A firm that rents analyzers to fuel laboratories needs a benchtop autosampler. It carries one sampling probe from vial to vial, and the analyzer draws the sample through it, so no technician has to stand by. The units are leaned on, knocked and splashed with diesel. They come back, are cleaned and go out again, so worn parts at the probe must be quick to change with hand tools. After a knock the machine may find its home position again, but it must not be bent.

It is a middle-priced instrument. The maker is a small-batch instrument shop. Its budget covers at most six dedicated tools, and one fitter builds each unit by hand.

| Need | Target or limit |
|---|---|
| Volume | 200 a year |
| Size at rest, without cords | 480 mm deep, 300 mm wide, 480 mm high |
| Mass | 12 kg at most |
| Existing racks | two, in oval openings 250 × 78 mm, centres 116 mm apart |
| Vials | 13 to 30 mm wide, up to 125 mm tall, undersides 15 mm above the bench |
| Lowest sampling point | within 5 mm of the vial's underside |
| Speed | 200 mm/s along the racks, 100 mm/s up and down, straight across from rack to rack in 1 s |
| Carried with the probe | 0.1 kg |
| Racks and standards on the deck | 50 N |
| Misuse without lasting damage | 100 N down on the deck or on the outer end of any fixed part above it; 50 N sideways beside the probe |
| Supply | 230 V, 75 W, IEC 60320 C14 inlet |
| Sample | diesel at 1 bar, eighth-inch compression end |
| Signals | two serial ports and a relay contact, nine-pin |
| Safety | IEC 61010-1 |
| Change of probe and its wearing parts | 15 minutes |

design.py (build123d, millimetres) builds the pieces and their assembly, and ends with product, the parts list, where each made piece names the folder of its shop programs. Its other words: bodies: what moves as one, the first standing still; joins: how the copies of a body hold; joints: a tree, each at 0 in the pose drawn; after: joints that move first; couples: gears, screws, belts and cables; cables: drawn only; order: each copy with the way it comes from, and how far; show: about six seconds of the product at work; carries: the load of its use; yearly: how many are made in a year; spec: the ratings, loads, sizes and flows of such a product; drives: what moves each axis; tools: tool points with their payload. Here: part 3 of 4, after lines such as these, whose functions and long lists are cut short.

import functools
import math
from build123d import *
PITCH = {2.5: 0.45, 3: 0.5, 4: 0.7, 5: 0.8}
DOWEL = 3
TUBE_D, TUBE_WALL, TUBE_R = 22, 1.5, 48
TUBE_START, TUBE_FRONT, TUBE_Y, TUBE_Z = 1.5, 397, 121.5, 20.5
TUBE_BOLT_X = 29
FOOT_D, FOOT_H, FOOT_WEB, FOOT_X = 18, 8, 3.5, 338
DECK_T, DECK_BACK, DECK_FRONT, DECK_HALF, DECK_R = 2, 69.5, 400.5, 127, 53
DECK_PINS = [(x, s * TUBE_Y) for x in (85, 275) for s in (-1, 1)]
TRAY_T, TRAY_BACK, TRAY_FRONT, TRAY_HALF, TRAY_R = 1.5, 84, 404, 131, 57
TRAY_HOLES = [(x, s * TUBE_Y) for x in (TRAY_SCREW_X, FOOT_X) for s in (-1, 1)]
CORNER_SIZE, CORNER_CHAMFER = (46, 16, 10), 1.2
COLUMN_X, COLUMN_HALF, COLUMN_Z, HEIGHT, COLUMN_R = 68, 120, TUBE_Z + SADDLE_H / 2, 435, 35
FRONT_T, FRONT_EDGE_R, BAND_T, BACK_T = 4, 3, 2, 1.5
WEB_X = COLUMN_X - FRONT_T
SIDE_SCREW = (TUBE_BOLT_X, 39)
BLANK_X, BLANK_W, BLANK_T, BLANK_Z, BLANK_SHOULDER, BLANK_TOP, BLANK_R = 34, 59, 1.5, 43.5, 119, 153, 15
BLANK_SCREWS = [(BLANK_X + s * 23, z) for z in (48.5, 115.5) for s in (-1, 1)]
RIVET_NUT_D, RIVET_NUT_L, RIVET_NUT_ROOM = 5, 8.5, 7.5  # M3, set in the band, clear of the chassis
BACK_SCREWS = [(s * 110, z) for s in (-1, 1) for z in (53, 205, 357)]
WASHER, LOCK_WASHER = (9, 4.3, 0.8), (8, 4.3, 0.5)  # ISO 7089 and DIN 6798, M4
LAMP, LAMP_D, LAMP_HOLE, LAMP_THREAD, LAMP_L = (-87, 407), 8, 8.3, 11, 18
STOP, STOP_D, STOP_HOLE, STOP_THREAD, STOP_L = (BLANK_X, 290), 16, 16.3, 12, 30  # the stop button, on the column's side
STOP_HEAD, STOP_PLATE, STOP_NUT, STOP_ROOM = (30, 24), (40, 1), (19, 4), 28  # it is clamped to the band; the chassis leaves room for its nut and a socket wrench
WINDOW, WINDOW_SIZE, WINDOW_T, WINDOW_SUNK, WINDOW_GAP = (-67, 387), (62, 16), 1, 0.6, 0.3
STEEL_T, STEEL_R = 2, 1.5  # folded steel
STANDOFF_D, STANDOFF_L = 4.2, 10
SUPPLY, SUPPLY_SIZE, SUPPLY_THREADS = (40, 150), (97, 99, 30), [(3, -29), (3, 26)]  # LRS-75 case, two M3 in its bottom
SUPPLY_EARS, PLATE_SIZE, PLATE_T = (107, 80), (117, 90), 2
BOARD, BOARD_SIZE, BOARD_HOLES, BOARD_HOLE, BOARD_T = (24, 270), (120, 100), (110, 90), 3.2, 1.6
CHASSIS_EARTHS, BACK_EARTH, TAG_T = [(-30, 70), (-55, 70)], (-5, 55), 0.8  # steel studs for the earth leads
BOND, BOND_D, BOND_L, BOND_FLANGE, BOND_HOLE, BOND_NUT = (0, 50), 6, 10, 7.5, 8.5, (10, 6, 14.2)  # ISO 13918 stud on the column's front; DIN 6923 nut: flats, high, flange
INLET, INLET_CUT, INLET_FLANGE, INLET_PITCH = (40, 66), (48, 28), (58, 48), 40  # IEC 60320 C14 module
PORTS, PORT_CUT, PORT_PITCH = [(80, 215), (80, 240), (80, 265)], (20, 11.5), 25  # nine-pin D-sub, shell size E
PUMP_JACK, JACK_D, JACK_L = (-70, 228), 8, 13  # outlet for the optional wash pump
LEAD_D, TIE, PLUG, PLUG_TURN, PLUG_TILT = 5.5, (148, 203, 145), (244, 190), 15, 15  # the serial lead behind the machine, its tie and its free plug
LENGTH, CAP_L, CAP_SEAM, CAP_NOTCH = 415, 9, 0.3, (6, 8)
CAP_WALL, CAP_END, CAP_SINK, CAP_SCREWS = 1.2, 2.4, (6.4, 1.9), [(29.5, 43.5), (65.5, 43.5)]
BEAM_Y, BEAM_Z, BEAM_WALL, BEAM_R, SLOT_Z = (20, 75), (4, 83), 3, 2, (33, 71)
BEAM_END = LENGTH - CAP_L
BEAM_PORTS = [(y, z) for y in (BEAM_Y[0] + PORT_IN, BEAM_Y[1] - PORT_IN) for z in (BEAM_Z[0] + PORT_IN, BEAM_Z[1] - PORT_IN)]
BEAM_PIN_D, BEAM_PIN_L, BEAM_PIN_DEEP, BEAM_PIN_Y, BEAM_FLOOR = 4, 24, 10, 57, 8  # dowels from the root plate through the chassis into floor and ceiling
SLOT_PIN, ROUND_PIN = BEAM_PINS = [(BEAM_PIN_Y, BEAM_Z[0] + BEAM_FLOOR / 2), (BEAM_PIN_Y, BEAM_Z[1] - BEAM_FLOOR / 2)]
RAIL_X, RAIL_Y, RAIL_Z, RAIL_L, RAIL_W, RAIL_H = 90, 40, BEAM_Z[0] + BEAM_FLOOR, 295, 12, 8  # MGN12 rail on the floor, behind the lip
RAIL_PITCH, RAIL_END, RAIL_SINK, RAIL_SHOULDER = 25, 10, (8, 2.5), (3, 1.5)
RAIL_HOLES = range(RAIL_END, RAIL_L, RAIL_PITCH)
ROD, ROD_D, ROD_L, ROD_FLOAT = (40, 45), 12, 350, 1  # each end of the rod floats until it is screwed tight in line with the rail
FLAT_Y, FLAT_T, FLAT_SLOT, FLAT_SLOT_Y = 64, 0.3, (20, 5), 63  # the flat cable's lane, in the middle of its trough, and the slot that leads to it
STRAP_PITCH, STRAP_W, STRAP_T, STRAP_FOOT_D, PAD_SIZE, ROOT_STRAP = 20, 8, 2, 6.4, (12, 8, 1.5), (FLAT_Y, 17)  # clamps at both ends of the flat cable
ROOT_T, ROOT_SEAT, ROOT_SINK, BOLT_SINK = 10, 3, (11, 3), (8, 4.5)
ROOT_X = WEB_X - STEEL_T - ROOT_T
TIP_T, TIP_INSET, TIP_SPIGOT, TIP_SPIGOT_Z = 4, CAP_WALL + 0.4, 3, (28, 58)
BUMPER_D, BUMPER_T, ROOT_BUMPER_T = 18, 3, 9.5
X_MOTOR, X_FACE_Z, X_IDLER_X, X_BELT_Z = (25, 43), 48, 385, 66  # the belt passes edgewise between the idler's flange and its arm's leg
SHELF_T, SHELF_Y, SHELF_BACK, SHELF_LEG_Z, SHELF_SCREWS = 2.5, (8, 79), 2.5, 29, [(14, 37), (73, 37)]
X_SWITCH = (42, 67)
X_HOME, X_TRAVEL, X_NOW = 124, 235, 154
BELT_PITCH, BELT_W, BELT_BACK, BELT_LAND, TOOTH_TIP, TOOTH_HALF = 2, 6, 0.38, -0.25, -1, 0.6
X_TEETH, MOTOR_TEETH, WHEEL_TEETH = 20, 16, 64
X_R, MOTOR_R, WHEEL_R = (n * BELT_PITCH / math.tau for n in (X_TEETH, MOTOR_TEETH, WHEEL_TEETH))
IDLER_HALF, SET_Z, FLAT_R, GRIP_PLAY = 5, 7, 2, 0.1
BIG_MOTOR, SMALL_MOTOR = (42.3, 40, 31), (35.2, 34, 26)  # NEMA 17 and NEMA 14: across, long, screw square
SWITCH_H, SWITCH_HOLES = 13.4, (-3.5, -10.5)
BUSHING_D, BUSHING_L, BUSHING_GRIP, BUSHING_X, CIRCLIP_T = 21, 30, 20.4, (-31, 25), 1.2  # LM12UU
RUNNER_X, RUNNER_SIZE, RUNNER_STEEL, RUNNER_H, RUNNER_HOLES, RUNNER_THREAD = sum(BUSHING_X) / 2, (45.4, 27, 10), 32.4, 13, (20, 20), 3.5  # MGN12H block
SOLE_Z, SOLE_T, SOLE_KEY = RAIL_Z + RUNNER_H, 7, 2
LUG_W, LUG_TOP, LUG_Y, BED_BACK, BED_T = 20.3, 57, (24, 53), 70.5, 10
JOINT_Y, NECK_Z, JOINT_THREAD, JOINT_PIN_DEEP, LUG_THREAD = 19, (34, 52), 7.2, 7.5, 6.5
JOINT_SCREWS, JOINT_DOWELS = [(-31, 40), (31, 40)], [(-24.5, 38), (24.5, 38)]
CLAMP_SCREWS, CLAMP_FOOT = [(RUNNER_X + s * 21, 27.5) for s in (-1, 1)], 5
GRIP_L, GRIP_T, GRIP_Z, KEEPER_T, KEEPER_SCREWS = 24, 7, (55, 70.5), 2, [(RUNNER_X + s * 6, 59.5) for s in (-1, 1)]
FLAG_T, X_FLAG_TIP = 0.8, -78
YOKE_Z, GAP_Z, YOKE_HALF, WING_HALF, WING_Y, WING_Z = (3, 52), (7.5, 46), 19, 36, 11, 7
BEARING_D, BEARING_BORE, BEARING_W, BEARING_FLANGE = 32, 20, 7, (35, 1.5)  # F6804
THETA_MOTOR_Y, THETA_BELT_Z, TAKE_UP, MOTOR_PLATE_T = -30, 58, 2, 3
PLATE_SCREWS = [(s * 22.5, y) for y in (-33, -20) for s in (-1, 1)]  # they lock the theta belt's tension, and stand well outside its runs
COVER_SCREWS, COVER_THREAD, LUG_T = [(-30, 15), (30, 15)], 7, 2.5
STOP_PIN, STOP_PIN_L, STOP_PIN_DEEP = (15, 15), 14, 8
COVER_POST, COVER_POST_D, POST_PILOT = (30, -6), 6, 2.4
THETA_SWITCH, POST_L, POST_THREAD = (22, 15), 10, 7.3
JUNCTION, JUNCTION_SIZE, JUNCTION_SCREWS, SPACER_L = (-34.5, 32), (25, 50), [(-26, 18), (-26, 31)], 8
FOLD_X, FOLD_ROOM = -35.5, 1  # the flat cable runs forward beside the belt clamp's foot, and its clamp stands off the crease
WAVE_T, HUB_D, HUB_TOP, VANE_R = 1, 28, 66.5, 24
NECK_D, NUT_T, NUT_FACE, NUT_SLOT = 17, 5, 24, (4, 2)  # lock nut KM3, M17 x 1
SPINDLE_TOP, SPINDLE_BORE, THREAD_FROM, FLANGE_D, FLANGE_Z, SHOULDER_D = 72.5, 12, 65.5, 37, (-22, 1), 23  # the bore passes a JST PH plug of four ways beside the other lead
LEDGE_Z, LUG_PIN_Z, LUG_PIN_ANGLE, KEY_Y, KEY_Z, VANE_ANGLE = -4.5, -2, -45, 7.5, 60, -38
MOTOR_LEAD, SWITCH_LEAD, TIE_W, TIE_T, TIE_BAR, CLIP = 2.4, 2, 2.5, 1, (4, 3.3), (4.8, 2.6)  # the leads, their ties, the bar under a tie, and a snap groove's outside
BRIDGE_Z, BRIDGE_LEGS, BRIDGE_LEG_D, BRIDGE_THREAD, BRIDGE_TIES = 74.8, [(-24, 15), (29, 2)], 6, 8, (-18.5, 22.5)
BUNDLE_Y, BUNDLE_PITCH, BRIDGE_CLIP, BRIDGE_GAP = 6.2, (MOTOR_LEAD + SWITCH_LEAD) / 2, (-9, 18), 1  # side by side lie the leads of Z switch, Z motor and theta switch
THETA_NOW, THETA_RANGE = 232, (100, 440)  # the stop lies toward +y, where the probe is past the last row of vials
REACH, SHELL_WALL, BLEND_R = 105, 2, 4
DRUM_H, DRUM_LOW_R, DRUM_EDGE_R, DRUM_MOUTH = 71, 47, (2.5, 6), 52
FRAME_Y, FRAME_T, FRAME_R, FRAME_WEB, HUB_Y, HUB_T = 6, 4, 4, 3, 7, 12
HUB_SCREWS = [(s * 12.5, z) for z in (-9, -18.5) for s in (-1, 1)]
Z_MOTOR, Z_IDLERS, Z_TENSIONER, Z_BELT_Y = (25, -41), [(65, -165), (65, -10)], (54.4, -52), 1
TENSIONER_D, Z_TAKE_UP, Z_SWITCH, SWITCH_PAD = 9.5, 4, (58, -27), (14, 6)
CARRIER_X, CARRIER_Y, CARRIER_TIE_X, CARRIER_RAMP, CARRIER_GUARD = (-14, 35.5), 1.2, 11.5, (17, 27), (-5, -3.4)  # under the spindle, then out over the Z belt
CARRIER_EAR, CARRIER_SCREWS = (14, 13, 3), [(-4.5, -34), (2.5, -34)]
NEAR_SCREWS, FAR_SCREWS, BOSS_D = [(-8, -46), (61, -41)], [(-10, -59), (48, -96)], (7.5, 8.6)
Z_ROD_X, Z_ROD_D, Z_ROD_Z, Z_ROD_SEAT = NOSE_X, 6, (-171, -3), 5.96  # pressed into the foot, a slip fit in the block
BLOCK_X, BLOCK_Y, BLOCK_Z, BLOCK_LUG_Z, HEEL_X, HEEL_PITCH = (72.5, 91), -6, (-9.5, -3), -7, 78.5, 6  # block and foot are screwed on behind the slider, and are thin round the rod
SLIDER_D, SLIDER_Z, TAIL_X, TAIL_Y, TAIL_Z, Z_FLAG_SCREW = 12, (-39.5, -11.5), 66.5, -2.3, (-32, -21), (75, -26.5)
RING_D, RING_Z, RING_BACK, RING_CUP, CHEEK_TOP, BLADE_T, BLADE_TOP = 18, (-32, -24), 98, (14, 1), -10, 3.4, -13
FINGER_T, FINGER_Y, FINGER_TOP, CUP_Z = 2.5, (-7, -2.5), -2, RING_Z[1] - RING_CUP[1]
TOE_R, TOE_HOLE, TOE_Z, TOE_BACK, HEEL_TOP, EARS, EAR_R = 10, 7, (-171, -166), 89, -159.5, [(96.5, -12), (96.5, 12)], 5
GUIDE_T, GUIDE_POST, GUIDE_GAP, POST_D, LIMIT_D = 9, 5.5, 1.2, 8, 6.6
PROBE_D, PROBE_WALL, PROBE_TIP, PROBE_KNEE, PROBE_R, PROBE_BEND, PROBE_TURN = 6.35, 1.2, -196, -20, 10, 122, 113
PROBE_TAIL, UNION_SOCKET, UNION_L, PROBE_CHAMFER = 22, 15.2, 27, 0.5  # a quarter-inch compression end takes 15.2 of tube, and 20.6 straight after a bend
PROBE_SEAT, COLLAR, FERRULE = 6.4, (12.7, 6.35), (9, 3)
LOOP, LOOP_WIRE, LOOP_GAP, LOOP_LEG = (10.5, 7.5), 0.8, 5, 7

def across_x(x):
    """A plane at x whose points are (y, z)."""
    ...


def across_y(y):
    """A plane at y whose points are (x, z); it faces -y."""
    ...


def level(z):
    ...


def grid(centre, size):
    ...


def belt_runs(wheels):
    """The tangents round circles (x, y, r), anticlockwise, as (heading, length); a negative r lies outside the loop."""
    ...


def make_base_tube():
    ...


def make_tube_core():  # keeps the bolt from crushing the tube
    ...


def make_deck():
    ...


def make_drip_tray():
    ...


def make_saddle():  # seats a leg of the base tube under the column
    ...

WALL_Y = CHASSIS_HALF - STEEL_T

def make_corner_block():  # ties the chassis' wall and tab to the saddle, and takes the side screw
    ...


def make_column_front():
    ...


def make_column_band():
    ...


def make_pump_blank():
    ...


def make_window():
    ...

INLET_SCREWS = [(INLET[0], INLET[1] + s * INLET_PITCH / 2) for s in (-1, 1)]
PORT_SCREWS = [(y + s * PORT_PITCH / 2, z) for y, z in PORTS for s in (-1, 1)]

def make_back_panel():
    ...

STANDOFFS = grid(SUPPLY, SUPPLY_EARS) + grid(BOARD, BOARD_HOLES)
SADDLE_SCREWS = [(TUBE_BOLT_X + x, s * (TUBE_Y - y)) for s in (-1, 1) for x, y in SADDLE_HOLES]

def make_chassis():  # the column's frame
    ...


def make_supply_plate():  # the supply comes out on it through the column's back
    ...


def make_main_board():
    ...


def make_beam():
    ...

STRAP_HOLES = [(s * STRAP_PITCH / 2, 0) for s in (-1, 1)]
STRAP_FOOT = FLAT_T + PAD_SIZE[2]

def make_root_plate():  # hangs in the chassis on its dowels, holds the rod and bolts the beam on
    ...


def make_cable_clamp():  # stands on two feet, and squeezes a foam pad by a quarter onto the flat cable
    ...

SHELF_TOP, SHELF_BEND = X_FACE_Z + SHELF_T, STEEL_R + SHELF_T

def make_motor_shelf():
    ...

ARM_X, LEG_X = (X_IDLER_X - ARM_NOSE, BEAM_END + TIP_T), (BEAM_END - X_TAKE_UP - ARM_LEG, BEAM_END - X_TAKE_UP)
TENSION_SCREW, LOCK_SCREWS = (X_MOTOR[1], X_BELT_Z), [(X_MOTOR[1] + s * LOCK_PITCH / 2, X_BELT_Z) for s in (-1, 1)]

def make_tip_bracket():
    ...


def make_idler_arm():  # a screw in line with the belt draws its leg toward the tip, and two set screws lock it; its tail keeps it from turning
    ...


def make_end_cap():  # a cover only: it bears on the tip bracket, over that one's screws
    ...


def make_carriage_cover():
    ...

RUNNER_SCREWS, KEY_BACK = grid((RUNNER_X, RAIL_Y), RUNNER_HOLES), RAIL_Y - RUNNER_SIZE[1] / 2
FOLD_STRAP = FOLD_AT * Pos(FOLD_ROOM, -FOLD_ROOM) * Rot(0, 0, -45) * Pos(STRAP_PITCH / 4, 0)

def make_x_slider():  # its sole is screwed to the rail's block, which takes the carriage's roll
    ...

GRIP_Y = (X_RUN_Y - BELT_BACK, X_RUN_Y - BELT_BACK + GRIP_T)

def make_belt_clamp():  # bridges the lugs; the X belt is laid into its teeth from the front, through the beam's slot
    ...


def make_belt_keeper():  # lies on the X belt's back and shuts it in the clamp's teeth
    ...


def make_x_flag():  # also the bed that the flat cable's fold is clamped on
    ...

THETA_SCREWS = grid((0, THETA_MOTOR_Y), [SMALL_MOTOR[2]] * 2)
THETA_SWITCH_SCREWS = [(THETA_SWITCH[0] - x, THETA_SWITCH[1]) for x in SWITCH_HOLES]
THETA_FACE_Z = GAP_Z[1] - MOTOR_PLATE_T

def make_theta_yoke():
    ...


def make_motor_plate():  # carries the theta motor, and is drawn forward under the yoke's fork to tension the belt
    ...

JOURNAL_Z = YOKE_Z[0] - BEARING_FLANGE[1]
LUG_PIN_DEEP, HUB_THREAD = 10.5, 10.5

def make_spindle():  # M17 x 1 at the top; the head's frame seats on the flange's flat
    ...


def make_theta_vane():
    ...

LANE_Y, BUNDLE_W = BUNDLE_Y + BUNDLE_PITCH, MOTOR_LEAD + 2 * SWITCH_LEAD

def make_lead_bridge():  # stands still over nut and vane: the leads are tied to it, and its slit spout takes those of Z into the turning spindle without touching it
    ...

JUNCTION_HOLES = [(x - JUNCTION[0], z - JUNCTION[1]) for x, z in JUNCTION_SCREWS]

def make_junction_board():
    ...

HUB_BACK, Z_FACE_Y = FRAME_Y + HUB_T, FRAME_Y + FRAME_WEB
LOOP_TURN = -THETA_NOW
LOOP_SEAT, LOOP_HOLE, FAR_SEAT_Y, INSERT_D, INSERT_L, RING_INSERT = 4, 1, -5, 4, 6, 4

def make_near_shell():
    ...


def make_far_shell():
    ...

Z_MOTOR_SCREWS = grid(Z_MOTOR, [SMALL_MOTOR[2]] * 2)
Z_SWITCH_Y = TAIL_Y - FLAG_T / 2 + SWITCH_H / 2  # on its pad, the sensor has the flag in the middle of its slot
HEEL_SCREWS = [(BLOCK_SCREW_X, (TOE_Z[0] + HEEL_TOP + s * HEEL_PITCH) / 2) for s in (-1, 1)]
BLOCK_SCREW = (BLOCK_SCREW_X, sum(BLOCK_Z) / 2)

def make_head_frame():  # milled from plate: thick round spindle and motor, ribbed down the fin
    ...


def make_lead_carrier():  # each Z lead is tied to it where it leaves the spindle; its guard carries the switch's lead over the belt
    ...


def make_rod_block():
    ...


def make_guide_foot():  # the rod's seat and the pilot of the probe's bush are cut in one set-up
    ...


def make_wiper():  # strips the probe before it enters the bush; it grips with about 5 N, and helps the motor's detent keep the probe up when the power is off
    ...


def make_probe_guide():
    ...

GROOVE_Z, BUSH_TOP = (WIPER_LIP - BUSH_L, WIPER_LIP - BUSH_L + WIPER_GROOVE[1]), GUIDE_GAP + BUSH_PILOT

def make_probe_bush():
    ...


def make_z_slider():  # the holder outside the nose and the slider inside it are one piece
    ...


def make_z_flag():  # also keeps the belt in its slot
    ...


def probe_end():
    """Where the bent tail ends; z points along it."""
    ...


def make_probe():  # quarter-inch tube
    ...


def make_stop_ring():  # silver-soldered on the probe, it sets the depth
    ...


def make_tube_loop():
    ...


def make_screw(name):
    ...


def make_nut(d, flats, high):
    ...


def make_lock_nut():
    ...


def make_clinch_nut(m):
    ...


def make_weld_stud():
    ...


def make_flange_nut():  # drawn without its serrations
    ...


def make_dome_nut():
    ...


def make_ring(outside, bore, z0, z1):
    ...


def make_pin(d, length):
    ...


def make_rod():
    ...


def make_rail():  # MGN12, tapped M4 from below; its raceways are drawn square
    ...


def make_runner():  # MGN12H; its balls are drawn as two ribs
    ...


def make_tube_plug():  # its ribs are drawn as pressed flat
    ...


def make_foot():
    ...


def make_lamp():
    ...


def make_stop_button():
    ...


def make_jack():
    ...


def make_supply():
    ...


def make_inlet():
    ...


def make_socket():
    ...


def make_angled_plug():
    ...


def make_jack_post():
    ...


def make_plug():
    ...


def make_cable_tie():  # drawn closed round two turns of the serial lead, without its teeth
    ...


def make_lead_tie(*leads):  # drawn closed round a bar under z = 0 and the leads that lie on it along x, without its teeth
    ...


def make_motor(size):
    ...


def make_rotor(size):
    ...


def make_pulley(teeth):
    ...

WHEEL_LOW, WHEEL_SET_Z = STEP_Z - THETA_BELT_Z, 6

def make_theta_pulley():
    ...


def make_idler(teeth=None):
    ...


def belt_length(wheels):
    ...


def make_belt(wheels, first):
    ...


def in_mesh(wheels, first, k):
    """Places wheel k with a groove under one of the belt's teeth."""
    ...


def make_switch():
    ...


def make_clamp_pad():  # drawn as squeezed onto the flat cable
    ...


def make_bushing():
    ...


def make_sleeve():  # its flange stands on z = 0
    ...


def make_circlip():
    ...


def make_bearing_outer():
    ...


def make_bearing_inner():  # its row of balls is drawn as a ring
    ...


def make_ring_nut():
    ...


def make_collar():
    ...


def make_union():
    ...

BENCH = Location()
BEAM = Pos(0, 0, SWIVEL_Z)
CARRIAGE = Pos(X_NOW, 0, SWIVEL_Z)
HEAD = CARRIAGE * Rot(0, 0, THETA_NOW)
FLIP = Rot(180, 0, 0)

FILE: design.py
def on(plane, points=((0, 0),), frame=BENCH, flip=False):
    """Places on a plane, with z along its normal or against it."""
    return [frame * Location(plane) * Pos(*point) * (FLIP if flip else Location()) for point in points]


def one(plane, point=(0, 0), frame=BENCH, flip=False):
    return on(plane, [point], frame, flip)[0]


def facing_back(x, centre):
    """On the chassis or the back panel, looking out of the column's back."""
    return Location(Plane((x, *centre), x_dir=(0, -1, 0), z_dir=(-1, 0, 0)))


X_WHEELS = [(*X_MOTOR, X_R), (X_IDLER_X, X_MOTOR[1], X_R)]
THETA_WHEELS = [(0, THETA_MOTOR_Y, MOTOR_R), (0, 0, WHEEL_R)]
Z_WHEELS = [(*Z_IDLERS[0], MOTOR_R), (*Z_IDLERS[1], MOTOR_R), (*Z_MOTOR, MOTOR_R), (*Z_TENSIONER, -TENSIONER_D / 2 - BELT_BACK)]
X_FIRST, Z_FIRST = X_NOW + RUNNER_X - X_MOTOR[0], sum(TAIL_Z) / 2 - Z_IDLERS[0][1]  # the tooth in the middle of each clamp
THETA_FIRST = belt_runs(THETA_WHEELS)[0][1] + (math.radians(THETA_NOW - 180) - belt_runs(THETA_WHEELS)[0][0]) * WHEEL_R
X_PLANE, THETA_PLANE, Z_PLANE = one(level(X_BELT_Z), frame=BEAM), one(level(THETA_BELT_Z), frame=CARRIAGE), one(across_y(Z_BELT_Y), frame=HEAD)
X_PULLEY = X_PLANE * in_mesh(X_WHEELS, X_FIRST, 0)
THETA_PULLEY, THETA_WHEEL = THETA_PLANE * in_mesh(THETA_WHEELS, THETA_FIRST, 0), THETA_PLANE * Rot(0, 0, THETA_NOW + 90)
Z_PULLEY = Z_PLANE * in_mesh(Z_WHEELS, Z_FIRST, 2)
X_CASE = one(level(X_FACE_Z), X_MOTOR, BEAM) * Rot(0, 0, -90)
THETA_CASE = one(level(THETA_FACE_Z), (0, THETA_MOTOR_Y), CARRIAGE)
Z_CASE = one(across_y(Z_FACE_Y), Z_MOTOR, HEAD)
X_SWITCH_AT = one(level(SHELF_TOP), X_SWITCH, BEAM)
THETA_SWITCH_AT = one(level(YOKE_Z[1] + POST_L), THETA_SWITCH, CARRIAGE) * Rot(0, 0, 180)
Z_SWITCH_AT = one(across_y(Z_SWITCH_Y), Z_SWITCH, HEAD)
BOARD_AT, PLATE_AT = facing_back(WEB_X - STANDOFF_L, BOARD), facing_back(WEB_X - STANDOFF_L, SUPPLY)
SUPPLY_AT = PLATE_AT * Pos(0, 0, PLATE_T)
EARTHS = [*zip(on(across_x(WEB_X - STEEL_T), CHASSIS_EARTHS, flip=True), (1, 2)), (one(across_x(BACK_T), BACK_EARTH), 1)]  # each stud's seat, and its tags
JUNCTION_AT = one(across_y(WING_Y - SPACER_L), JUNCTION, CARRIAGE)
PROBE_AT = HEAD * Pos(REACH, 0, PROBE_KNEE) * Rot(0, 0, PROBE_TURN)
UNION_AT = PROBE_AT * probe_end() * Pos(0, 0, -UNION_SOCKET)
GUIDE_Z = TOE_Z[0] - GUIDE_GAP
BUSHINGS = [one(across_x(x), ROD, CARRIAGE) for x in BUSHING_X]
STRAPS = [CARRIAGE * Pos(0, 0, LUG_TOP + FLAG_T) * FOLD_STRAP, one(across_x(ROOT_X), ROOT_STRAP, BEAM, True)]

BEARINGS = [CARRIAGE * Pos(0, 0, JOURNAL_Z), CARRIAGE * Pos(0, 0, YOKE_Z[1] + BEARING_FLANGE[1]) * FLIP]
LOOSE_PLUG = Pos(*PLUG, 7.5 * math.cos(math.radians(PLUG_TILT))) * Rot(0, 0, PLUG_TURN) * Rot(0, PLUG_TILT - 90, 0) * Rot(0, 0, 90)
PORT_PLUG = facing_back(-4.5, PORTS[0])
RADIAL = Rot(0, 90, 0)

# The sockets on the two boards, from each board's middle.
BOARD_SOCKETS = {"supply": (-41, -41), "x motor": (-10, 42), "x switch": (6, 42), "flat": (BOARD[0] - FLAT_Y, 44), "lamp": (44, 42), "stop": (44, 20), "pump": (42, -42),
                 "serial 1": (-53, -26), "serial 2": (-53, -12), "relay": (-53, 2)}
JUNCTION_SOCKETS = {"flat": (FOLD_X - JUNCTION[0], 20), "theta switch": (-6.5, 9), "z switch": (6, 9), "z motor": (-5, -4), "theta motor": (-5, -16)}

FASTENERS = {
    "Tube bolt": "ISO10642 M5x35", "Tray screw": "TAPPING 4.8x13", "Foot screw": "ISO7380 M5x12", "Saddle screw": "ISO4762 M5x20",
    "Side screw": "ISO7380 M4x12", "Blank screw": "ISO7045 M3x10", "Back screw": "ISO7045 M4x8", "Standoff screw": "ISO7045 M3x6", "Inlet screw": "ISO7380 M3x6",
    "Rod screw": "ISO7380 M5x12", "Beam bolt": "ISO4762 M4x20", "Shelf screw": "ISO7380 M4x10", "X motor screw": "ISO7380 M3x6", "Tip screw": "ISO7380 M4x12",
    "Rail screw": "ISO7380 M4x12", "Runner screw": "ISO7380 M3x10", "Tension screw": "ISO7380 M3x12", "Tension lock screw": "ISO4026 M3x6", "Keeper screw": "ISO7380 M3x8",
    "Cap screw": "ISO7380 M3x8", "Idler screw": "ISO7380 M3x14", "Set screw": "ISO4026 M3x4", "Long set screw": "ISO4026 M3x5", "Collar screw": "ISO4026 M3x3",
    "Switch screw": "ISO4762 M2.5x16", "Z switch screw": "ISO4762 M2.5x20", "Post screw": "ISO4762 M2.5x30", "Clamp screw": "ISO7380 M3x10", "Z flag screw": "TAPPING 2.2x6.5",
    "Yoke screw": "ISO4762 M4x14", "Theta motor screw": "ISO10642 M3x6", "Plate screw": "ISO7380 M3x10", "Junction screw": "ISO7380 M3x16", "Cover screw": "ISO7380 M3x8", "Ledge screw": "TAPPING 2.9x16",
    "Hub screw": "ISO4762 M4x20", "Frame screw": "ISO10642 M3x6", "Near shell screw": "ISO10642 M3x16", "Block screw": "ISO4762 M3x16", "Far shell screw": "ISO7380 M3x16", "Guide screw": "ISO4762 M4x25",
    "Tensioner bolt": "ISO7380 M3x30", "Supply screw": "ISO7380 M3x5", "Carrier screw": "ISO7380 M3x8", "Bridge screw": "ISO4762 M2.5x30",
}


def screws(name, places):
    return [place * make_screw(FASTENERS[name]) for place in places]


def copies(shape, places):
    return [place * shape for place in places]


if __name__ == "__main__":
    small_motor, small_rotor, small_pulley = make_motor(SMALL_MOTOR), make_rotor(SMALL_MOTOR), make_pulley(MOTOR_TEETH)
    hub = make_ring(5.4, 3.1, -IDLER_HALF, IDLER_HALF)
    tray_z, deck_z = TUBE_Z - TUBE_D / 2, TUBE_Z + TUBE_D / 2
    rear_feet, front_feet = [p for p in SADDLE_SCREWS if p[0] < TUBE_BOLT_X], TRAY_HOLES[2:]
    switch_screws = lambda place: on(level(SWITCH_H), [(x, 0) for x in SWITCH_HOLES], place)
    assembly = Compound(children=[
        Pos(0, 0, TUBE_Z) * make_base_tube(),  # Base tube-1
        *copies(make_tube_plug(), on(across_x(TUBE_START), [(-TUBE_Y, TUBE_Z), (TUBE_Y, TUBE_Z)])),  # Tube plug
        *copies(make_tube_core(), [one(across_x(TUBE_BOLT_X), (s * TUBE_Y, TUBE_Z)) * Rot(0, 0, s * 90) for s in (-1, 1)]),  # Tube core
        *copies(make_saddle(), [Pos(TUBE_BOLT_X, s * TUBE_Y, TUBE_Z) * Rot(0, 0, 90 + s * 90) for s in (-1, 1)]),  # Saddle
        *screws("Tube bolt", [one(across_y(s * (TUBE_Y + TUBE_D / 2)), (TUBE_BOLT_X, TUBE_Z), flip=s > 0) for s in (-1, 1)]),  # Tube bolt
        Pos(0, 0, tray_z) * make_drip_tray(),  # Drip tray-1
        *copies(make_foot(), on(level(0), front_feet + rear_feet)),  # Foot
        *screws("Tray screw", on(level(FOOT_H - FOOT_WEB), front_feet, flip=True) + on(level(tray_z - TRAY_T), TRAY_HOLES[:2], flip=True)),  # Tray screw
        *screws("Foot screw", on(level(FOOT_H - FOOT_WEB), rear_feet, flip=True)),  # Foot screw
        *copies(make_pin(DOWEL + 0.04, 6), on(level(deck_z + DECK_T - 6), DECK_PINS)),  # Deck pin
        Pos(0, 0, deck_z) * make_deck(),  # Deck-1
        BENCH * make_chassis(),  # Chassis-1
        *copies(make_corner_block(), [Pos(TUBE_BOLT_X, s * WALL_Y, COLUMN_Z + STEEL_T) * Rot(0, 0, 90 + s * 90) for s in (-1, 1)]),  # Corner block
        *screws("Saddle screw", on(level(COLUMN_Z + STEEL_T + CORNER_SIZE[2]), SADDLE_SCREWS)),  # Saddle screw
        *copies(make_clinch_nut(4), on(across_x(BACK_T + STEEL_T), BACK_SCREWS)),  # Large clinch nut
        *copies(make_clinch_nut(3), on(across_x(BACK_T), INLET_SCREWS)),  # Small clinch nut
        *copies(make_ring(STANDOFF_D, 3, 0, STANDOFF_L), on(across_x(WEB_X), STANDOFFS, flip=True)),  # Standoff
        *copies(make_pin(4, 10), [*on(across_x(WEB_X), CHASSIS_EARTHS, flip=True), one(across_x(0), BACK_EARTH)]),  # Earth stud
        one(across_x(WEB_X), BOND, flip=True) * make_weld_stud(),  # Bond stud-1
        one(across_x(WEB_X - STEEL_T), BOND, flip=True) * make_flange_nut(),  # Bond nut-1
        *copies(make_ring(9, 4.3, 0, TAG_T), [seat * Pos(0, 0, k * TAG_T) for seat, tags in EARTHS for k in range(tags)]),  # Earth tag
        *copies(make_ring(*LOCK_WASHER[:2], 0, LOCK_WASHER[2]), [seat * Pos(0, 0, tags * TAG_T) for seat, tags in EARTHS] + on(level(TOE_Z[1]), EARS, HEAD)),  # Lock washer
        *copies(make_nut(4, 7, 3.2), [seat * Pos(0, 0, tags * TAG_T + LOCK_WASHER[2]) for seat, tags in EARTHS]),  # Earth nut
        one(across_x(WEB_X)) * make_column_front(),  # Column front-1
        BENCH * make_column_band(),  # Column band-1
        *screws("Side screw", [one(across_y(s * COLUMN_HALF), SIDE_SCREW, flip=s > 0) for s in (-1, 1)]),  # Side screw
        *copies(make_ring(RIVET_NUT_D, 3, -RIVET_NUT_L, 0), on(across_y(-COLUMN_HALF), BLANK_SCREWS)),  # Rivet nut
        one(across_y(-COLUMN_HALF)) * make_pump_blank(),  # Pump blank-1
        *screws("Blank screw", on(across_y(-COLUMN_HALF - BLANK_T), BLANK_SCREWS)),  # Blank screw
        one(across_x(COLUMN_X - WINDOW_SUNK), WINDOW) * make_window(),  # Window-1
        one(across_x(COLUMN_X), LAMP) * make_lamp(),  # Lamp-1
        one(across_y(-COLUMN_HALF), STOP) * make_ring(STOP_PLATE[0], STOP_HOLE, 0, STOP_PLATE[1]),  # Stop plate-1
        one(across_y(-COLUMN_HALF - STOP_PLATE[1]), STOP) * make_stop_button(),  # Stop button-1
        one(across_y(BAND_T - COLUMN_HALF), STOP, flip=True) * make_nut(STOP_D, *STOP_NUT),  # Stop nut-1
        PLATE_AT * make_supply_plate(),  # Supply plate-1
        SUPPLY_AT * make_supply(),  # Power supply-1
        *screws("Supply screw", on(level(0), SUPPLY_THREADS, PLATE_AT, True)),  # Supply screw
        BOARD_AT * make_main_board(),  # Main board-1
        *screws("Standoff screw", on(level(PLATE_T), grid((0, 0), SUPPLY_EARS), PLATE_AT) + on(level(BOARD_T), grid((0, 0), BOARD_HOLES), BOARD_AT)),  # Standoff screw
        one(across_x(0)) * make_back_panel(),  # Back panel-1
        *copies(make_ring(*WASHER[:2], 0, WASHER[2]), on(across_x(0), BACK_SCREWS, flip=True)),  # Back washer
        *screws("Back screw", on(across_x(-WASHER[2]), BACK_SCREWS, flip=True)),  # Back screw
        facing_back(0, INLET) * make_inlet(),  # Mains inlet-1
        *screws("Inlet screw", on(across_x(-2.5), INLET_SCREWS, flip=True)),  # Inlet screw
        *copies(make_socket(), [facing_back(BACK_T, port) for port in PORTS]),  # Port socket
        *copies(make_jack_post(), on(across_x(0), PORT_SCREWS, flip=True)),  # Jack post
        facing_back(0, PUMP_JACK) * make_jack(),  # Pump jack-1
        *copies(make_nut(JACK_D, 13, 4), [one(across_x(WEB_X), LAMP, flip=True), one(across_x(BACK_T), PUMP_JACK)]),  # Panel nut
        PORT_PLUG * make_angled_plug(),  # Port plug-1
        LOOSE_PLUG * make_plug(),  # Serial plug-1
        Pos(*TIE) * make_cable_tie(),  # Cable tie-1
        one(across_x(COLUMN_X), frame=BEAM) * make_beam(),  # Beam-1
        one(across_x(ROOT_X), frame=BEAM) * make_root_plate(),  # Root plate-1
        *copies(make_pin(BEAM_PIN_D, BEAM_PIN_L), on(across_x(ROOT_X + 1), BEAM_PINS, BEAM)),  # Beam dowel
        *screws("Beam bolt", on(across_x(ROOT_X + BOLT_SINK[1]), BEAM_PORTS, BEAM, True)),  # Beam bolt
        BEAM * Pos(RAIL_X, RAIL_Y, RAIL_Z) * make_rail(),  # X rail-1
        CARRIAGE * Pos(RUNNER_X, RAIL_Y, RAIL_Z) * make_runner(),  # X runner-1
        *screws("Rail screw", on(level(BEAM_Z[0] + RAIL_SINK[1]), [(RAIL_X + x, RAIL_Y) for x in RAIL_HOLES], BEAM, True)),  # Rail screw
        one(across_x(ROOT_X + ROOT_T - ROOT_SEAT), ROD, BEAM) * make_rod(),  # X rod-1
        *screws("Rod screw", on(across_x(ROOT_X + ROOT_SINK[1]), [ROD], BEAM, True)),  # Rod screw
        one(across_x(COLUMN_X), ROD, BEAM) * make_ring(BUMPER_D, ROD_D - 0.4, 0, ROOT_BUMPER_T),  # Root bumper-1
        one(across_x(BEAM_END - TIP_SPIGOT), ROD, BEAM) * make_ring(BUMPER_D, ROD_D - 0.4, -BUMPER_T, 0),  # Bumper-1
        one(across_x(BEAM_END), frame=BEAM) * make_tip_bracket(),  # Tip bracket-1
        BEAM * make_idler_arm(),  # Idler arm-1
        *screws("Tension screw", on(across_x(BEAM_END + TIP_T), [TENSION_SCREW], BEAM)),  # Tension screw
        *screws("Tension lock screw", on(across_x(LEG_X[1] + 6), LOCK_SCREWS, BEAM)),  # Tension lock screw
        *screws("Tip screw", on(across_x(BEAM_END + TIP_T), BEAM_PORTS, BEAM)),  # Tip screw
        one(across_x(BEAM_END), frame=BEAM) * make_end_cap(),  # End cap-1
        *screws("Cap screw", on(across_x(LENGTH - CAP_SINK[1]), CAP_SCREWS, BEAM)),  # Cap screw
        BEAM * make_motor_shelf(),  # Motor shelf-1
        *screws("Shelf screw", on(across_x(ROOT_X - SHELF_T), SHELF_SCREWS, BEAM, True)),  # Shelf screw
        X_CASE * make_motor(BIG_MOTOR),  # X motor-1
        X_PULLEY * Pos(0, 0, X_FACE_Z - X_BELT_Z) * make_rotor(BIG_MOTOR),  # X rotor-1
        *screws("X motor screw", on(level(SHELF_T), grid((0, 0), [BIG_MOTOR[2]] * 2), X_CASE)),  # X motor screw
        X_PULLEY * FLIP * make_pulley(X_TEETH),  # X pulley-1
        X_PLANE * in_mesh(X_WHEELS, X_FIRST, 1) * make_idler(X_TEETH),  # X idler-1
        X_PLANE * Pos(*X_WHEELS[1][:2]) * hub,  # X idler hub-1
        X_PLANE * make_belt(X_WHEELS, X_FIRST),  # X belt-1
        *copies(make_switch(), [X_SWITCH_AT, THETA_SWITCH_AT, Z_SWITCH_AT]),  # Home switch
        *screws("Switch screw", switch_screws(X_SWITCH_AT)),  # Switch screw
        *screws("Z switch screw", switch_screws(Z_SWITCH_AT)),  # Z switch screw
        CARRIAGE * make_x_slider(),  # X slider-1
        *screws("Runner screw", on(level(SOLE_Z + SOLE_T), RUNNER_SCREWS, CARRIAGE)),  # Runner screw
        *copies(make_bushing(), BUSHINGS),  # Bushing
        *copies(make_circlip(), [place * Pos(0, 0, s * (BUSHING_GRIP + CIRCLIP_T) / 2) for place in BUSHINGS for s in (-1, 1)]),  # Circlip
        CARRIAGE * make_belt_clamp(),  # Belt clamp-1
        one(across_y(GRIP_Y[0]), frame=CARRIAGE) * make_belt_keeper(),  # Belt keeper-1
        *screws("Keeper screw", on(across_y(GRIP_Y[0] - KEEPER_T), KEEPER_SCREWS, CARRIAGE)),  # Keeper screw
        one(level(LUG_TOP), frame=CARRIAGE) * make_x_flag(),  # X flag-1
        *copies(make_cable_clamp(), STRAPS),  # Cable clamp
        *copies(make_clamp_pad(), [strap * Pos(0, 0, STRAP_FOOT) for strap in STRAPS]),  # Clamp pad
        *screws("Clamp screw", on(level(LUG_TOP + CLAMP_FOOT), CLAMP_SCREWS, CARRIAGE) + [place for strap in STRAPS for place in on(level(STRAP_FOOT + STRAP_T), STRAP_HOLES, strap)]),  # Clamp screw
        CARRIAGE * make_theta_yoke(),  # Theta yoke-1
        *copies(make_pin(DOWEL, 12), on(across_y(JOINT_Y + JOINT_PIN_DEEP - 0.5), JOINT_DOWELS, CARRIAGE)),  # Yoke dowel
        *screws("Yoke screw", on(across_y(WING_Y), JOINT_SCREWS, CARRIAGE)),  # Yoke screw
        *copies(make_pin(DOWEL, STOP_PIN_L), [one(level(LEDGE_Z + 1), STOP_PIN, CARRIAGE), HEAD * Rot(0, 0, LUG_PIN_ANGLE) * one(across_x(FLANGE_D / 2 - LUG_PIN_DEEP + 1), (0, LUG_PIN_Z))]),  # Stop pin
        *copies(make_bearing_outer(), BEARINGS),  # Bearing outer ring
        *copies(make_bearing_inner(), BEARINGS),  # Bearing inner ring
        HEAD * make_spindle(),  # Spindle-1
        THETA_PLANE * make_ring(23.8, BEARING_BORE + 0.2, WHEEL_LOW - WAVE_T, WHEEL_LOW),  # Wave washer-1
        THETA_WHEEL * make_theta_pulley(),  # Theta pulley-1
        HEAD * Pos(0, 0, HUB_TOP) * make_theta_vane(),  # Theta vane-1
        HEAD * Pos(0, 0, HUB_TOP + FLAG_T) * make_ring_nut(),  # Ring nut-1
        *copies(small_motor, [THETA_CASE, Z_CASE]),  # Small motor
        *copies(small_rotor, [THETA_PULLEY * Pos(0, 0, THETA_FACE_Z - THETA_BELT_Z), Z_PULLEY * Pos(0, 0, Z_BELT_Y - Z_FACE_Y)]),  # Small rotor
        *copies(small_pulley, [THETA_PULLEY * FLIP, Z_PULLEY]),  # Small pulley
        *screws("Set screw", [place * Pos(FLAT_R + 4, 0, SET_Z) * RADIAL for place in (X_PULLEY * FLIP, THETA_PULLEY * FLIP, Z_PULLEY)]),  # Set screw
        one(level(THETA_FACE_Z), frame=CARRIAGE) * make_motor_plate(),  # Motor plate-1
        *screws("Theta motor screw", on(level(GAP_Z[1]), THETA_SCREWS, CARRIAGE)),  # Theta motor screw
        *screws("Plate screw", on(level(YOKE_Z[1]), PLATE_SCREWS, CARRIAGE)),  # Plate screw
        THETA_PLANE * make_belt(THETA_WHEELS, THETA_FIRST),  # Theta belt-1
        *copies(make_ring(5, 2.7, 0, POST_L), on(level(YOKE_Z[1]), THETA_SWITCH_SCREWS, CARRIAGE)),  # Switch post
        *screws("Post screw", switch_screws(THETA_SWITCH_AT)),  # Post screw
        JUNCTION_AT * make_junction_board(),  # Junction board-1
        *copies(make_ring(6, 3.2, -SPACER_L, 0), on(level(0), JUNCTION_HOLES, JUNCTION_AT)),  # Board spacer
        *screws("Junction screw", on(level(BOARD_T), JUNCTION_HOLES, JUNCTION_AT)),  # Junction screw
        CARRIAGE * make_carriage_cover(),  # Carriage cover-1
        *screws("Cover screw", on(level(WING_Z - LUG_T), COVER_SCREWS, CARRIAGE, True)),  # Cover screw
        *screws("Ledge screw", on(level(GAP_Z[1]), [COVER_POST], CARRIAGE, True)),  # Ledge screw
        HEAD * make_head_frame(),  # Head frame-1
        HEAD * make_lead_carrier(),  # Lead carrier-1
        *screws("Carrier screw", on(across_y(FRAME_Y - CARRIER_EAR[2]), CARRIER_SCREWS, HEAD)),  # Carrier screw
        CARRIAGE * make_lead_bridge(),  # Lead bridge-1
        *screws("Bridge screw", on(level(BRIDGE_Z), BRIDGE_LEGS, CARRIAGE)),  # Bridge screw
        one(across_y(CARRIER_Y), (-CARRIER_TIE_X, Z_SWITCH[1]), HEAD) * make_lead_tie(MOTOR_LEAD),  # Motor lead tie-1
        *copies(make_lead_tie(SWITCH_LEAD), [one(across_y(CARRIER_Y), (CARRIER_TIE_X, Z_SWITCH[1]), HEAD), one(level(BRIDGE_Z), (BRIDGE_TIES[1], LANE_Y), CARRIAGE)]),  # Switch lead tie
        one(level(BRIDGE_Z), (BRIDGE_TIES[0], BUNDLE_Y), CARRIAGE) * make_lead_tie(SWITCH_LEAD, MOTOR_LEAD, SWITCH_LEAD),  # Bundle tie-1
        *screws("Hub screw", on(across_y(HUB_BACK), HUB_SCREWS, HEAD, True)),  # Hub screw
        *screws("Frame screw", on(across_y(FRAME_Y), Z_MOTOR_SCREWS, HEAD)),  # Frame screw
        *copies(make_idler(MOTOR_TEETH), [Z_PLANE * in_mesh(Z_WHEELS, Z_FIRST, k) for k in (0, 1)]),  # Z idler
        *copies(hub, on(level(0), Z_IDLERS, Z_PLANE)),  # Z idler hub
        *screws("Idler screw", on(level(IDLER_HALF), Z_IDLERS, Z_PLANE) + on(level(-IDLER_HALF), [X_WHEELS[1][:2]], X_PLANE, True)),  # Idler screw
        Z_PLANE * Pos(*Z_TENSIONER) * make_idler(),  # Tensioner-1
        Z_PLANE * Pos(*Z_TENSIONER) * hub,  # Tensioner hub-1
        *screws("Tensioner bolt", on(level(IDLER_HALF), [Z_TENSIONER], Z_PLANE)),  # Tensioner bolt
        one(across_y(HUB_BACK), Z_TENSIONER, HEAD, True) * make_lock_nut(),  # Tensioner nut-1
        Z_PLANE * make_belt(Z_WHEELS, Z_FIRST),  # Z belt-1
        HEAD * make_guide_foot(),  # Guide foot-1
        HEAD * make_rod_block(),  # Rod block-1
        *screws("Block screw", on(across_y(BLOCK_Y), [*HEEL_SCREWS, BLOCK_SCREW], HEAD)),  # Block screw
        HEAD * Pos(Z_ROD_X, 0, Z_ROD_Z[0]) * make_pin(Z_ROD_D, Z_ROD_Z[1] - Z_ROD_Z[0]),  # Z rod-1
        HEAD * make_z_slider(),  # Z slider-1
        *copies(make_sleeve(), [one(level(z), (Z_ROD_X, 0), HEAD, z == SLIDER_Z[0]) for z in SLIDER_Z]),  # Z bearing
        one(across_y(0.5 - RING_D / 2), (REACH, sum(RING_Z) / 2), HEAD) * make_ring(INSERT_D, 3, -RING_INSERT, 0),  # Holder insert-1
        one(across_y(TAIL_Y), frame=HEAD) * make_z_flag(),  # Z flag-1
        *screws("Z flag screw", on(across_y(TAIL_Y - FLAG_T), [Z_FLAG_SCREW], HEAD)),  # Z flag screw
        HEAD * make_near_shell(),  # Near shell-1
        *copies(make_ring(INSERT_D, 3, -INSERT_L, 0), on(across_y(HUB_BACK), NEAR_SCREWS, HEAD) + on(across_y(GRIP_Y[0]), KEEPER_SCREWS, CARRIAGE)),  # Insert
        *screws("Near shell screw", on(across_y(FRAME_Y), NEAR_SCREWS, HEAD)),  # Near shell screw
        HEAD * make_far_shell(),  # Far shell-1
        *screws("Far shell screw", on(across_y(FAR_SEAT_Y), FAR_SCREWS, HEAD)),  # Far shell screw
        HEAD * Pos(*LOOP, LOOP_SEAT - DRUM_H) * Rot(0, 0, LOOP_TURN) * make_tube_loop(),  # Tube loop-1
        one(level(GUIDE_Z + GROOVE_Z[0]), (REACH, 0), HEAD) * make_wiper(),  # Wiper-1
        one(level(GUIDE_Z), frame=HEAD) * make_probe_guide(),  # Probe guide-1

        one(level(GUIDE_Z), (REACH, 0), HEAD) * make_probe_bush(),  # Probe bush-1
        *screws("Guide screw", on(level(TOE_Z[1] + LOCK_WASHER[2]), EARS, HEAD)),  # Guide screw
        *copies(make_dome_nut(), on(level(GUIDE_Z - GUIDE_T - GUIDE_POST), EARS, HEAD, True)),  # Guide nut
        PROBE_AT * make_probe(),  # Probe-1
        one(level(CUP_Z), (REACH, 0), HEAD) * make_stop_ring(),  # Stop ring-1
        UNION_AT * make_union(),  # Union-1
        one(level(RING_Z[0]), (REACH, 0), HEAD) * make_collar(),  # Probe collar-1
        *screws("Collar screw", on(across_y(-PROBE_D / 2 - 3), [(REACH, RING_Z[0] - COLLAR[1] / 2)], HEAD)),  # Collar screw
        *screws("Long set screw", [THETA_WHEEL * Pos(KEY_Y + 5, 0, WHEEL_SET_Z) * RADIAL, one(across_y(-PROBE_D / 2 - 5), (REACH, sum(RING_Z) / 2), HEAD)]),  # Long set screw
    ])


# ---------------------------------------------------------------- the product
WHITE, CREAM, BLUE, ANODISED = "#dcd3ca paint", "#e4d2b4 plastic", "#1b2c82 paint", "#1e1e20 anodised"
ALUMINIUM, STEEL, STAINLESS = "aluminium 6061-T6", "steel DC01", "stainless steel 304"
MADE = {
    "Base tube": ("mild steel S235", BLUE), "Saddle": (ALUMINIUM, ANODISED), "Drip tray": ("PVC", "#8d8a86 plastic"), "Deck": ("structural steel S355", "#d9d1c3 paint"),
    "Chassis": (STEEL, "zinc steel"), "Column front": (ALUMINIUM, WHITE), "Column band": ("aluminium 5052-H32", WHITE), "Pump blank": (STEEL, WHITE),
    "Window": ("acrylic", "#2b2220 plastic"), "Back panel": (STEEL, WHITE), "Main board": ("FR4", "green plastic"), "Beam": ("aluminium 6063-T6", WHITE),
    "Root plate": (ALUMINIUM, "aluminium"), "Motor shelf": (STEEL, "zinc steel"), "Tip bracket": (ALUMINIUM, ANODISED), "End cap": ("PA12", "#dcc49e paint"),
    "X slider": (ALUMINIUM, ANODISED), "Belt clamp": ("PA12", "black plastic"), "X flag": (STAINLESS, "stainless steel"), "Theta yoke": (ALUMINIUM, "aluminium"),
    "Spindle": ("stainless steel 303", "stainless steel"), "Theta vane": (STAINLESS, "stainless steel"), "Junction board": ("FR4", "green plastic"), "Carriage cover": ("ABS", "#e0d3c3 plastic"),
    "Head frame": (ALUMINIUM, "aluminium"), "Guide foot": (ALUMINIUM, "#e8d8c0 paint"), "Rod block": (ALUMINIUM, "aluminium"), "Z slider": ("PA12", "#e8dccb plastic"),
    "Z flag": (STAINLESS, "stainless steel"), "Near shell": ("ABS", CREAM), "Far shell": ("ABS", CREAM), "Tube loop": (STAINLESS, "stainless steel"),
    "Wiper": ("rubber FKM", "black rubber"), "Probe guide": (ALUMINIUM, "#98907f anodised"), "Probe bush": ("PTFE", "#8f8a7e plastic"),
    "Probe": ("stainless steel 316", "steel"), "Stop ring": ("stainless steel 316", "stainless steel"), "Tube core": (ALUMINIUM, "aluminium"),
    "Corner block": (ALUMINIUM, "aluminium"), "Supply plate": ("aluminium 5052-H32", "aluminium"), "Idler arm": (ALUMINIUM, ANODISED), "Motor plate": (STEEL, "zinc steel"),
    "Belt keeper": (STEEL, "zinc steel"), "Cable clamp": ("PA12", "black plastic"), "Lead bridge": ("PA12", "black plastic"), "Lead carrier": ("PA12", "black plastic"),
}


def thread(d, start, end, pitch=None, male=False):
    return {"male": male, "d": d, "pitch": pitch or PITCH[d], "from": list(start), "to": list(end)}


def unit(name, finish, material=None, grams=None, **more):
    return {"bought": name, "finish": finish, **({"material": material} if material else {}), **({"grams": grams} if grams else {}), **more}


def motor_threads(size):
    return [thread(3, (x, y, 0), (x, y, -4.5)) for x, y in grid((0, 0), [size[2]] * 2)]


def set_thread(inner, outer, z):
    return [thread(3, (outer, 0, z), (inner, 0, z))]


# Motors, bearings, idlers and the rail with its block are each one bought unit, listed as its fixed and its turning part.
X_STEPPER, SMALL_STEPPER = "hybrid stepper motor NEMA 17, 1.8 deg, 0.44 N m, 1.2 A, 24 V drive", "hybrid stepper motor NEMA 14, 1.8 deg, 0.19 N m, detent 0.01 N m, 0.8 A, 24 V drive"
FLANGED, GUIDE_RAIL = "flanged ball bearing F6804ZZ 20x32x7", f"miniature linear guide MGN12H, light preload, rail {RAIL_L} long, tapped M4 from below"
BOUGHT = {
    **{name: {"bought": size, "finish": "stainless steel"} for name, size in FASTENERS.items()},
    "Tube plug": unit("ribbed tube plug 22", "light grey plastic", "HDPE"),
    "Foot": unit("screw-on rubber foot 18x8 with a steel washer moulded in", "black rubber", "rubber"),
    "Deck pin": unit("spring pin ISO 8752 3x6", "stainless steel", STAINLESS),
    "Standoff": {"bought": "STANDOFF M3x10"}, "Earth stud": {"bought": "STUD M4x10"}, "Earth nut": {"bought": "ISO4032 M4"},
    "Large clinch nut": {"bought": "CLINCH M4"}, "Small clinch nut": {"bought": "CLINCH M3"}, "Back washer": {"bought": "ISO7089 M4", "finish": "stainless steel"},
    "Rivet nut": unit("knurled blind rivet nut M3, flush head, grip 1 to 2.5", "stainless steel", STAINLESS, threads=[thread(3, (0, 0, 0), (0, 0, -RIVET_NUT_L))]),
    "Bond stud": unit("weld stud ISO 13918 PT M6x10", "aluminium", "aluminium 5052-H32", threads=[thread(BOND_D, (0, 0, BOND_L), (0, 0, 1.5), 1, True)]),  # AlMg3, listed as its nearest grade
    "Bond nut": unit("serrated flange nut DIN 6923 M6", "zinc steel", "cold-heading steel C10C", threads=[thread(BOND_D, (0, 0, 0), (0, 0, BOND_NUT[1]), 1)]),  # tightened to 2.5 N m
    "Earth tag": unit("ring terminal M4", "brass", "brass C260"), "Lock washer": unit("toothed lock washer DIN 6798 A4.3", "zinc steel", "spring steel"),
    "Lamp": unit("panel LED indicator 8 mm, green, with resistor, 24 V 10 mA", "#1f7a4a plastic", "PC", threads=[thread(LAMP_D, (0, 0, 0), (0, 0, -LAMP_THREAD), 1, True)]),
    "Pump jack": {"bought": "JACK 5.5x2.1"}, "Panel nut": {"bought": "ISO4035 M8x1"},
    "Stop button": unit("latching emergency stop button 16 mm, red head 30 mm, two break contacts 30 V DC 3 A, IP65", "#b3201c plastic", grams=25,
                        threads=[thread(STOP_D, (0, 0, 0), (0, 0, -STOP_THREAD), 1, True)]),
    "Stop nut": unit("hexagon nut M16x1 of the stop button", "brass", "brass C360", threads=[thread(STOP_D, (0, 0, 0), (0, 0, STOP_NUT[1]), 1)]),
    "Stop plate": unit("yellow plate 40 mm for the stop button", "#e3b81f plastic", "PC"),
    "Power supply": unit("enclosed power supply LRS-75-24, 85-264 V AC to 24 V 3.2 A 75 W, with overload protection", "aluminium", grams=250,
                         threads=[thread(3, (x, y, 0), (x, y, 4)) for x, y in SUPPLY_THREADS]),
    "Mains inlet": unit("mains inlet IEC 60320 C14 with switch and fuse T2A, 250 V", "black plastic", grams=35),
    "Port socket": unit("panel socket D-sub 9", "steel", grams=9, threads=[thread(3, (s * PORT_PITCH / 2, 0, 0), (s * PORT_PITCH / 2, 0, -3)) for s in (-1, 1)]),
    "Jack post": unit("D-sub jack post M3", "steel", "brass C360", threads=[thread(3, (0, 0, 0), (0, 0, -5), male=True)]),
    "Port plug": unit("moulded angled plug D-sub 9 of the serial lead", "#ddd0c0 plastic", "PVC"),
    "Serial plug": unit("moulded plug D-sub 9 of the serial lead", "#ddd0c0 plastic", "PVC"),
    **{name: unit("cable tie 2.5 x 100", "#d8c6a8 plastic", "PA6", flexible=True) for name in ("Cable tie", "Bundle tie", "Motor lead tie", "Switch lead tie")},
    "X rod": unit("hardened stainless linear shaft 12 h6 x 350, one end tapped M5", "chrome", "stainless steel 420", threads=[thread(5, (0, 0, 0), (0, 0, 12))]),
    "Z rod": unit("ground stainless shaft 6 h6 x 168", "chrome", "stainless steel 420"),
    "Z bearing": unit("flanged dry-running plain bearing 6x8x6, flange 12x1, iglidur J", "#e3cf6a plastic", "acetal (POM)"),
    "Bumper": unit("rubber buffer ring 11.6x18x3", "black rubber", "rubber NBR"),
    "Root bumper": unit("rubber buffer ring 11.6x18x9.5, 70 Shore A", "black rubber", "rubber NBR"),
    "X rail": unit(GUIDE_RAIL, "steel", grams=192, threads=[thread(4, (x, 0, 0), (x, 0, RAIL_H)) for x in RAIL_HOLES]),
    "X runner": unit(GUIDE_RAIL, "steel", grams=54, threads=[thread(3, (x, y, RUNNER_H), (x, y, RUNNER_H - RUNNER_THREAD)) for x, y in grid((0, 0), RUNNER_HOLES)]),
    "Clamp pad": unit("self-adhesive foam pad 12x8x2", "black rubber", "foam"), "Beam dowel": {"bought": "ISO2338 4x24"},
    "X motor": unit(X_STEPPER, "dark grey paint", grams=280, threads=motor_threads(BIG_MOTOR)), "X rotor": unit(X_STEPPER, "steel", "steel C45"),
    "Small motor": unit(SMALL_STEPPER, "dark grey paint", grams=165, threads=motor_threads(SMALL_MOTOR)), "Small rotor": unit(SMALL_STEPPER, "steel", "steel C45"),
    "X pulley": unit("timing pulley 2GT 20 teeth, bore 5", "aluminium", ALUMINIUM, threads=set_thread(2.5, 8, SET_Z)),
    "Small pulley": unit("timing pulley 2GT 16 teeth, bore 5", "aluminium", ALUMINIUM, threads=set_thread(2.5, 6.5, SET_Z)),
    "Theta pulley": unit("timing pulley 2GT 64 teeth, no flanges, bore 17 H7", "aluminium", ALUMINIUM, threads=set_thread(NECK_D / 2, HUB_D / 2, WHEEL_SET_Z)),
    **{wheel + part: unit(name + ", with two shims", *look) for wheel, name in (("X idler", "ball-bearing idler 2GT 20 teeth, bore 3"), ("Z idler", "ball-bearing idler 2GT 16 teeth, bore 3"), ("Tensioner", "ball-bearing idler, plain, bore 3"))
       for part, look in (("", (ANODISED, ALUMINIUM)), (" hub", ("steel", "bearing steel 100Cr6")))},
    "Tensioner nut": {"bought": "ISO10511 M3"},
    **{axis + " belt": unit(f"endless timing belt {2 * round(belt_length(wheels) / 2)}-2GT-6", "black rubber", "rubber CR") for axis, wheels in (("X", X_WHEELS), ("Theta", THETA_WHEELS), ("Z", Z_WHEELS))},
    "Home switch": unit("slotted optical sensor 5 V 15 mA, 6 mm gap, side mounting, with lead", "black plastic", "PBT-GF30"),
    "Bushing": unit("linear ball bushing LM12UU", "steel", grams=42),
    "Circlip": unit("circlip DIN 471 21x1.2", "blackened steel", "spring steel", flexible=True),
    "Yoke dowel": {"bought": "ISO2338 3x12"}, "Stop pin": unit("hardened dowel pin ISO 8734 3x14", "steel", "bearing steel 100Cr6"),
    "Bearing outer ring": unit(FLANGED, "steel", "bearing steel 100Cr6"), "Bearing inner ring": unit(FLANGED, "steel", "bearing steel 100Cr6"),
    "Wave washer": unit("wave washer 20.2x23.8x0.4, three waves, free height 1.7, 60 N at 1.0", "blackened steel", "spring steel"),  # drawn as a plain ring of its fitted height
    "Ring nut": unit("bearing lock nut KM3 M17x1", "steel", "steel C45", threads=[thread(NECK_D, (0, 0, 0), (0, 0, NUT_T), 1)]),
    "Switch post": unit("spacer 5x2.7x10", "aluminium", ALUMINIUM), "Board spacer": unit("nylon spacer 6x3.2x8", "white plastic", "PA6"),
    "Insert": {"bought": "INSERT M3x6"}, "Holder insert": {"bought": "INSERT M3x4"}, "Guide nut": {"bought": "DIN1587 M4", "finish": "blackened steel"},
    "Union": unit("reducing compression union 1/4 to 1/8 inch", "stainless steel", "stainless steel 316"),
    "Probe collar": unit("shaft collar 1/4 inch", "blackened steel", STAINLESS, threads=[thread(3, (0, -COLLAR[0] / 2, -COLLAR[1] / 2), (0, -PROBE_D / 2, -COLLAR[1] / 2))]),
}
PIECES = {name: {"folder": name.lower().replace(" ", "_"), "material": material, "finish": finish} for name, (material, finish) in MADE.items()} | BOUGHT
PIECES["Beam"]["inside"] = "black paint"
PIECES["Spindle"]["threads"] = [thread(NECK_D, (0, 0, SPINDLE_TOP), (0, 0, THREAD_FROM), 1, True)]


def each(name, first=1, last=None):
    """Copies 1 to first, or first to last."""
    return [f"{name}-{k}" for k in (range(first, last + 1) if last else range(1, first + 1))]


def names(*pieces):
    return [piece if piece[-1].isdigit() else piece + "-1" for piece in pieces]


def point(frame, *at):
    return [round(v, 3) for v in (frame * Pos(*at)).position]


def way(frame, *along):
    return [round(v, 6) for v in (frame * Pos(*along)).position - frame.position]


UP, DOWN, OUT, BACK, NEAR, FAR = [0, 0, 1], [0, 0, -1], [1, 0, 0], [-1, 0, 0], [0, -1, 0], [0, 1, 0]
NOSE, BULGE_SIDE, FLAT_SIDE = way(HEAD, 1, 0, 0), way(HEAD, 0, 1, 0), way(HEAD, 0, -1, 0)


def put(what, source=None, travel=30):
    what = what if isinstance(what, list) else [what] if what.startswith("@") else names(what)
    return {"put": what, **({"from": source, "travel": travel} if source else {})}


def group(name, *steps):
    return {"group": name, "steps": list(steps)}


def wound(belt):
    return {"put": names(belt), "in_place": "wound"}  # an endless belt, laid over its wheels while they stand slack


def tied(tie):
    return {"put": names(tie), "in_place": "tied"}


def wheel_joint(name, body, place):
    return {"name": name, "type": "hinge", "on": body, "moves": name, "at": point(place, 0, 0, 0), "axis": way(place, 0, 0, 1)}


def belt(follows, drive, first, second, name, **more):
    return {"follows": follows, "drive": drive, "between": names(first, second), "belt": name + " belt-1", **more}


def lead(d, finish, *stops):
    """Each stop: the body, its frame, a point and a heading in that frame."""
    return {"d": d, "finish": finish, "through": [[body, point(frame, *at), way(frame, *Vector(heading).normalized())] for body, frame, at, heading in stops]}


def via(body, frame, *pairs):
    return [(body, frame, at, heading) for at, heading in pairs]


def fixed(*pairs):
    return via("frame", BENCH, *pairs)


def board(socket, shift=0):
    return "frame", BOARD_AT, (BOARD_SOCKETS[socket][0] + shift, BOARD_SOCKETS[socket][1], BOARD_T + 7), (0, 0, 1)


def junction(socket):
    return "carriage", JUNCTION_AT, (*JUNCTION_SOCKETS[socket], BOARD_T + 6), (0, 0, 1)


def terminal(k, leaving=False):
    return "frame", SUPPLY_AT, (9.5 * k, -SUPPLY_SIZE[1] / 2, 12), (0, -1 if leaving else 1, 0)


def motor_plug(body, place, size):
    return body, place, (-size[0] / 2 - 5, 0, 4.5 - size[1]), (1, 0, 0)


def switch_lead(body, place):
    return body, place, (-14, 0, SWITCH_H / 2), (1, 0, 0)


def lead_bend(start, heading, toward, r, degrees=90):
    u, v = Vector(heading).normalized(), Vector(toward).normalized()
    return [(tuple(Vector(start) + (u * math.sin(a) + v * (1 - math.cos(a))) * r), tuple(u * math.cos(a) + v * math.sin(a))) for a in map(math.radians, range(0, degrees + 1, 45))]


def up_from_junction(socket, d):
    start = (*JUNCTION_SOCKETS[socket], BOARD_T + 6)
    return via("carriage", JUNCTION_AT, *lead_bend(start, (0, 0, 1), (0, 1, 0), 3.5 * d))


def down_the_spout(d, y, start, end):
    """A Z lead on the bridge: through the tie, across to the axis, and round a bend down the spout."""
    z, across, r = BRIDGE_Z + d / 2, Vector(3, -1, 0).normalized(), 3.5 * d
    return [((start, y, z), OUT), ((BRIDGE_TIES[0] + TIE_W / 2, y, z), OUT), *lead_bend(Vector(*end, z + 0.5) - across * r, across, DOWN, r)]


def out_of_the_spindle(d, side, end):
    """A Z lead in the head: from the spindle's bore round a bend, and along the carrier through its tie."""
    y, z, r = CARRIER_Y - d / 2, Z_SWITCH[1], 3.5 * d
    return [*lead_bend((side * d / 2, y, z + r), DOWN, (side, 0, 0), r), ((end, y, z), (side, 0, 0))]


def inlet_tab(x, y):
    return "frame", facing_back(0, INLET), (x, y, -27), (0, 0, -1)
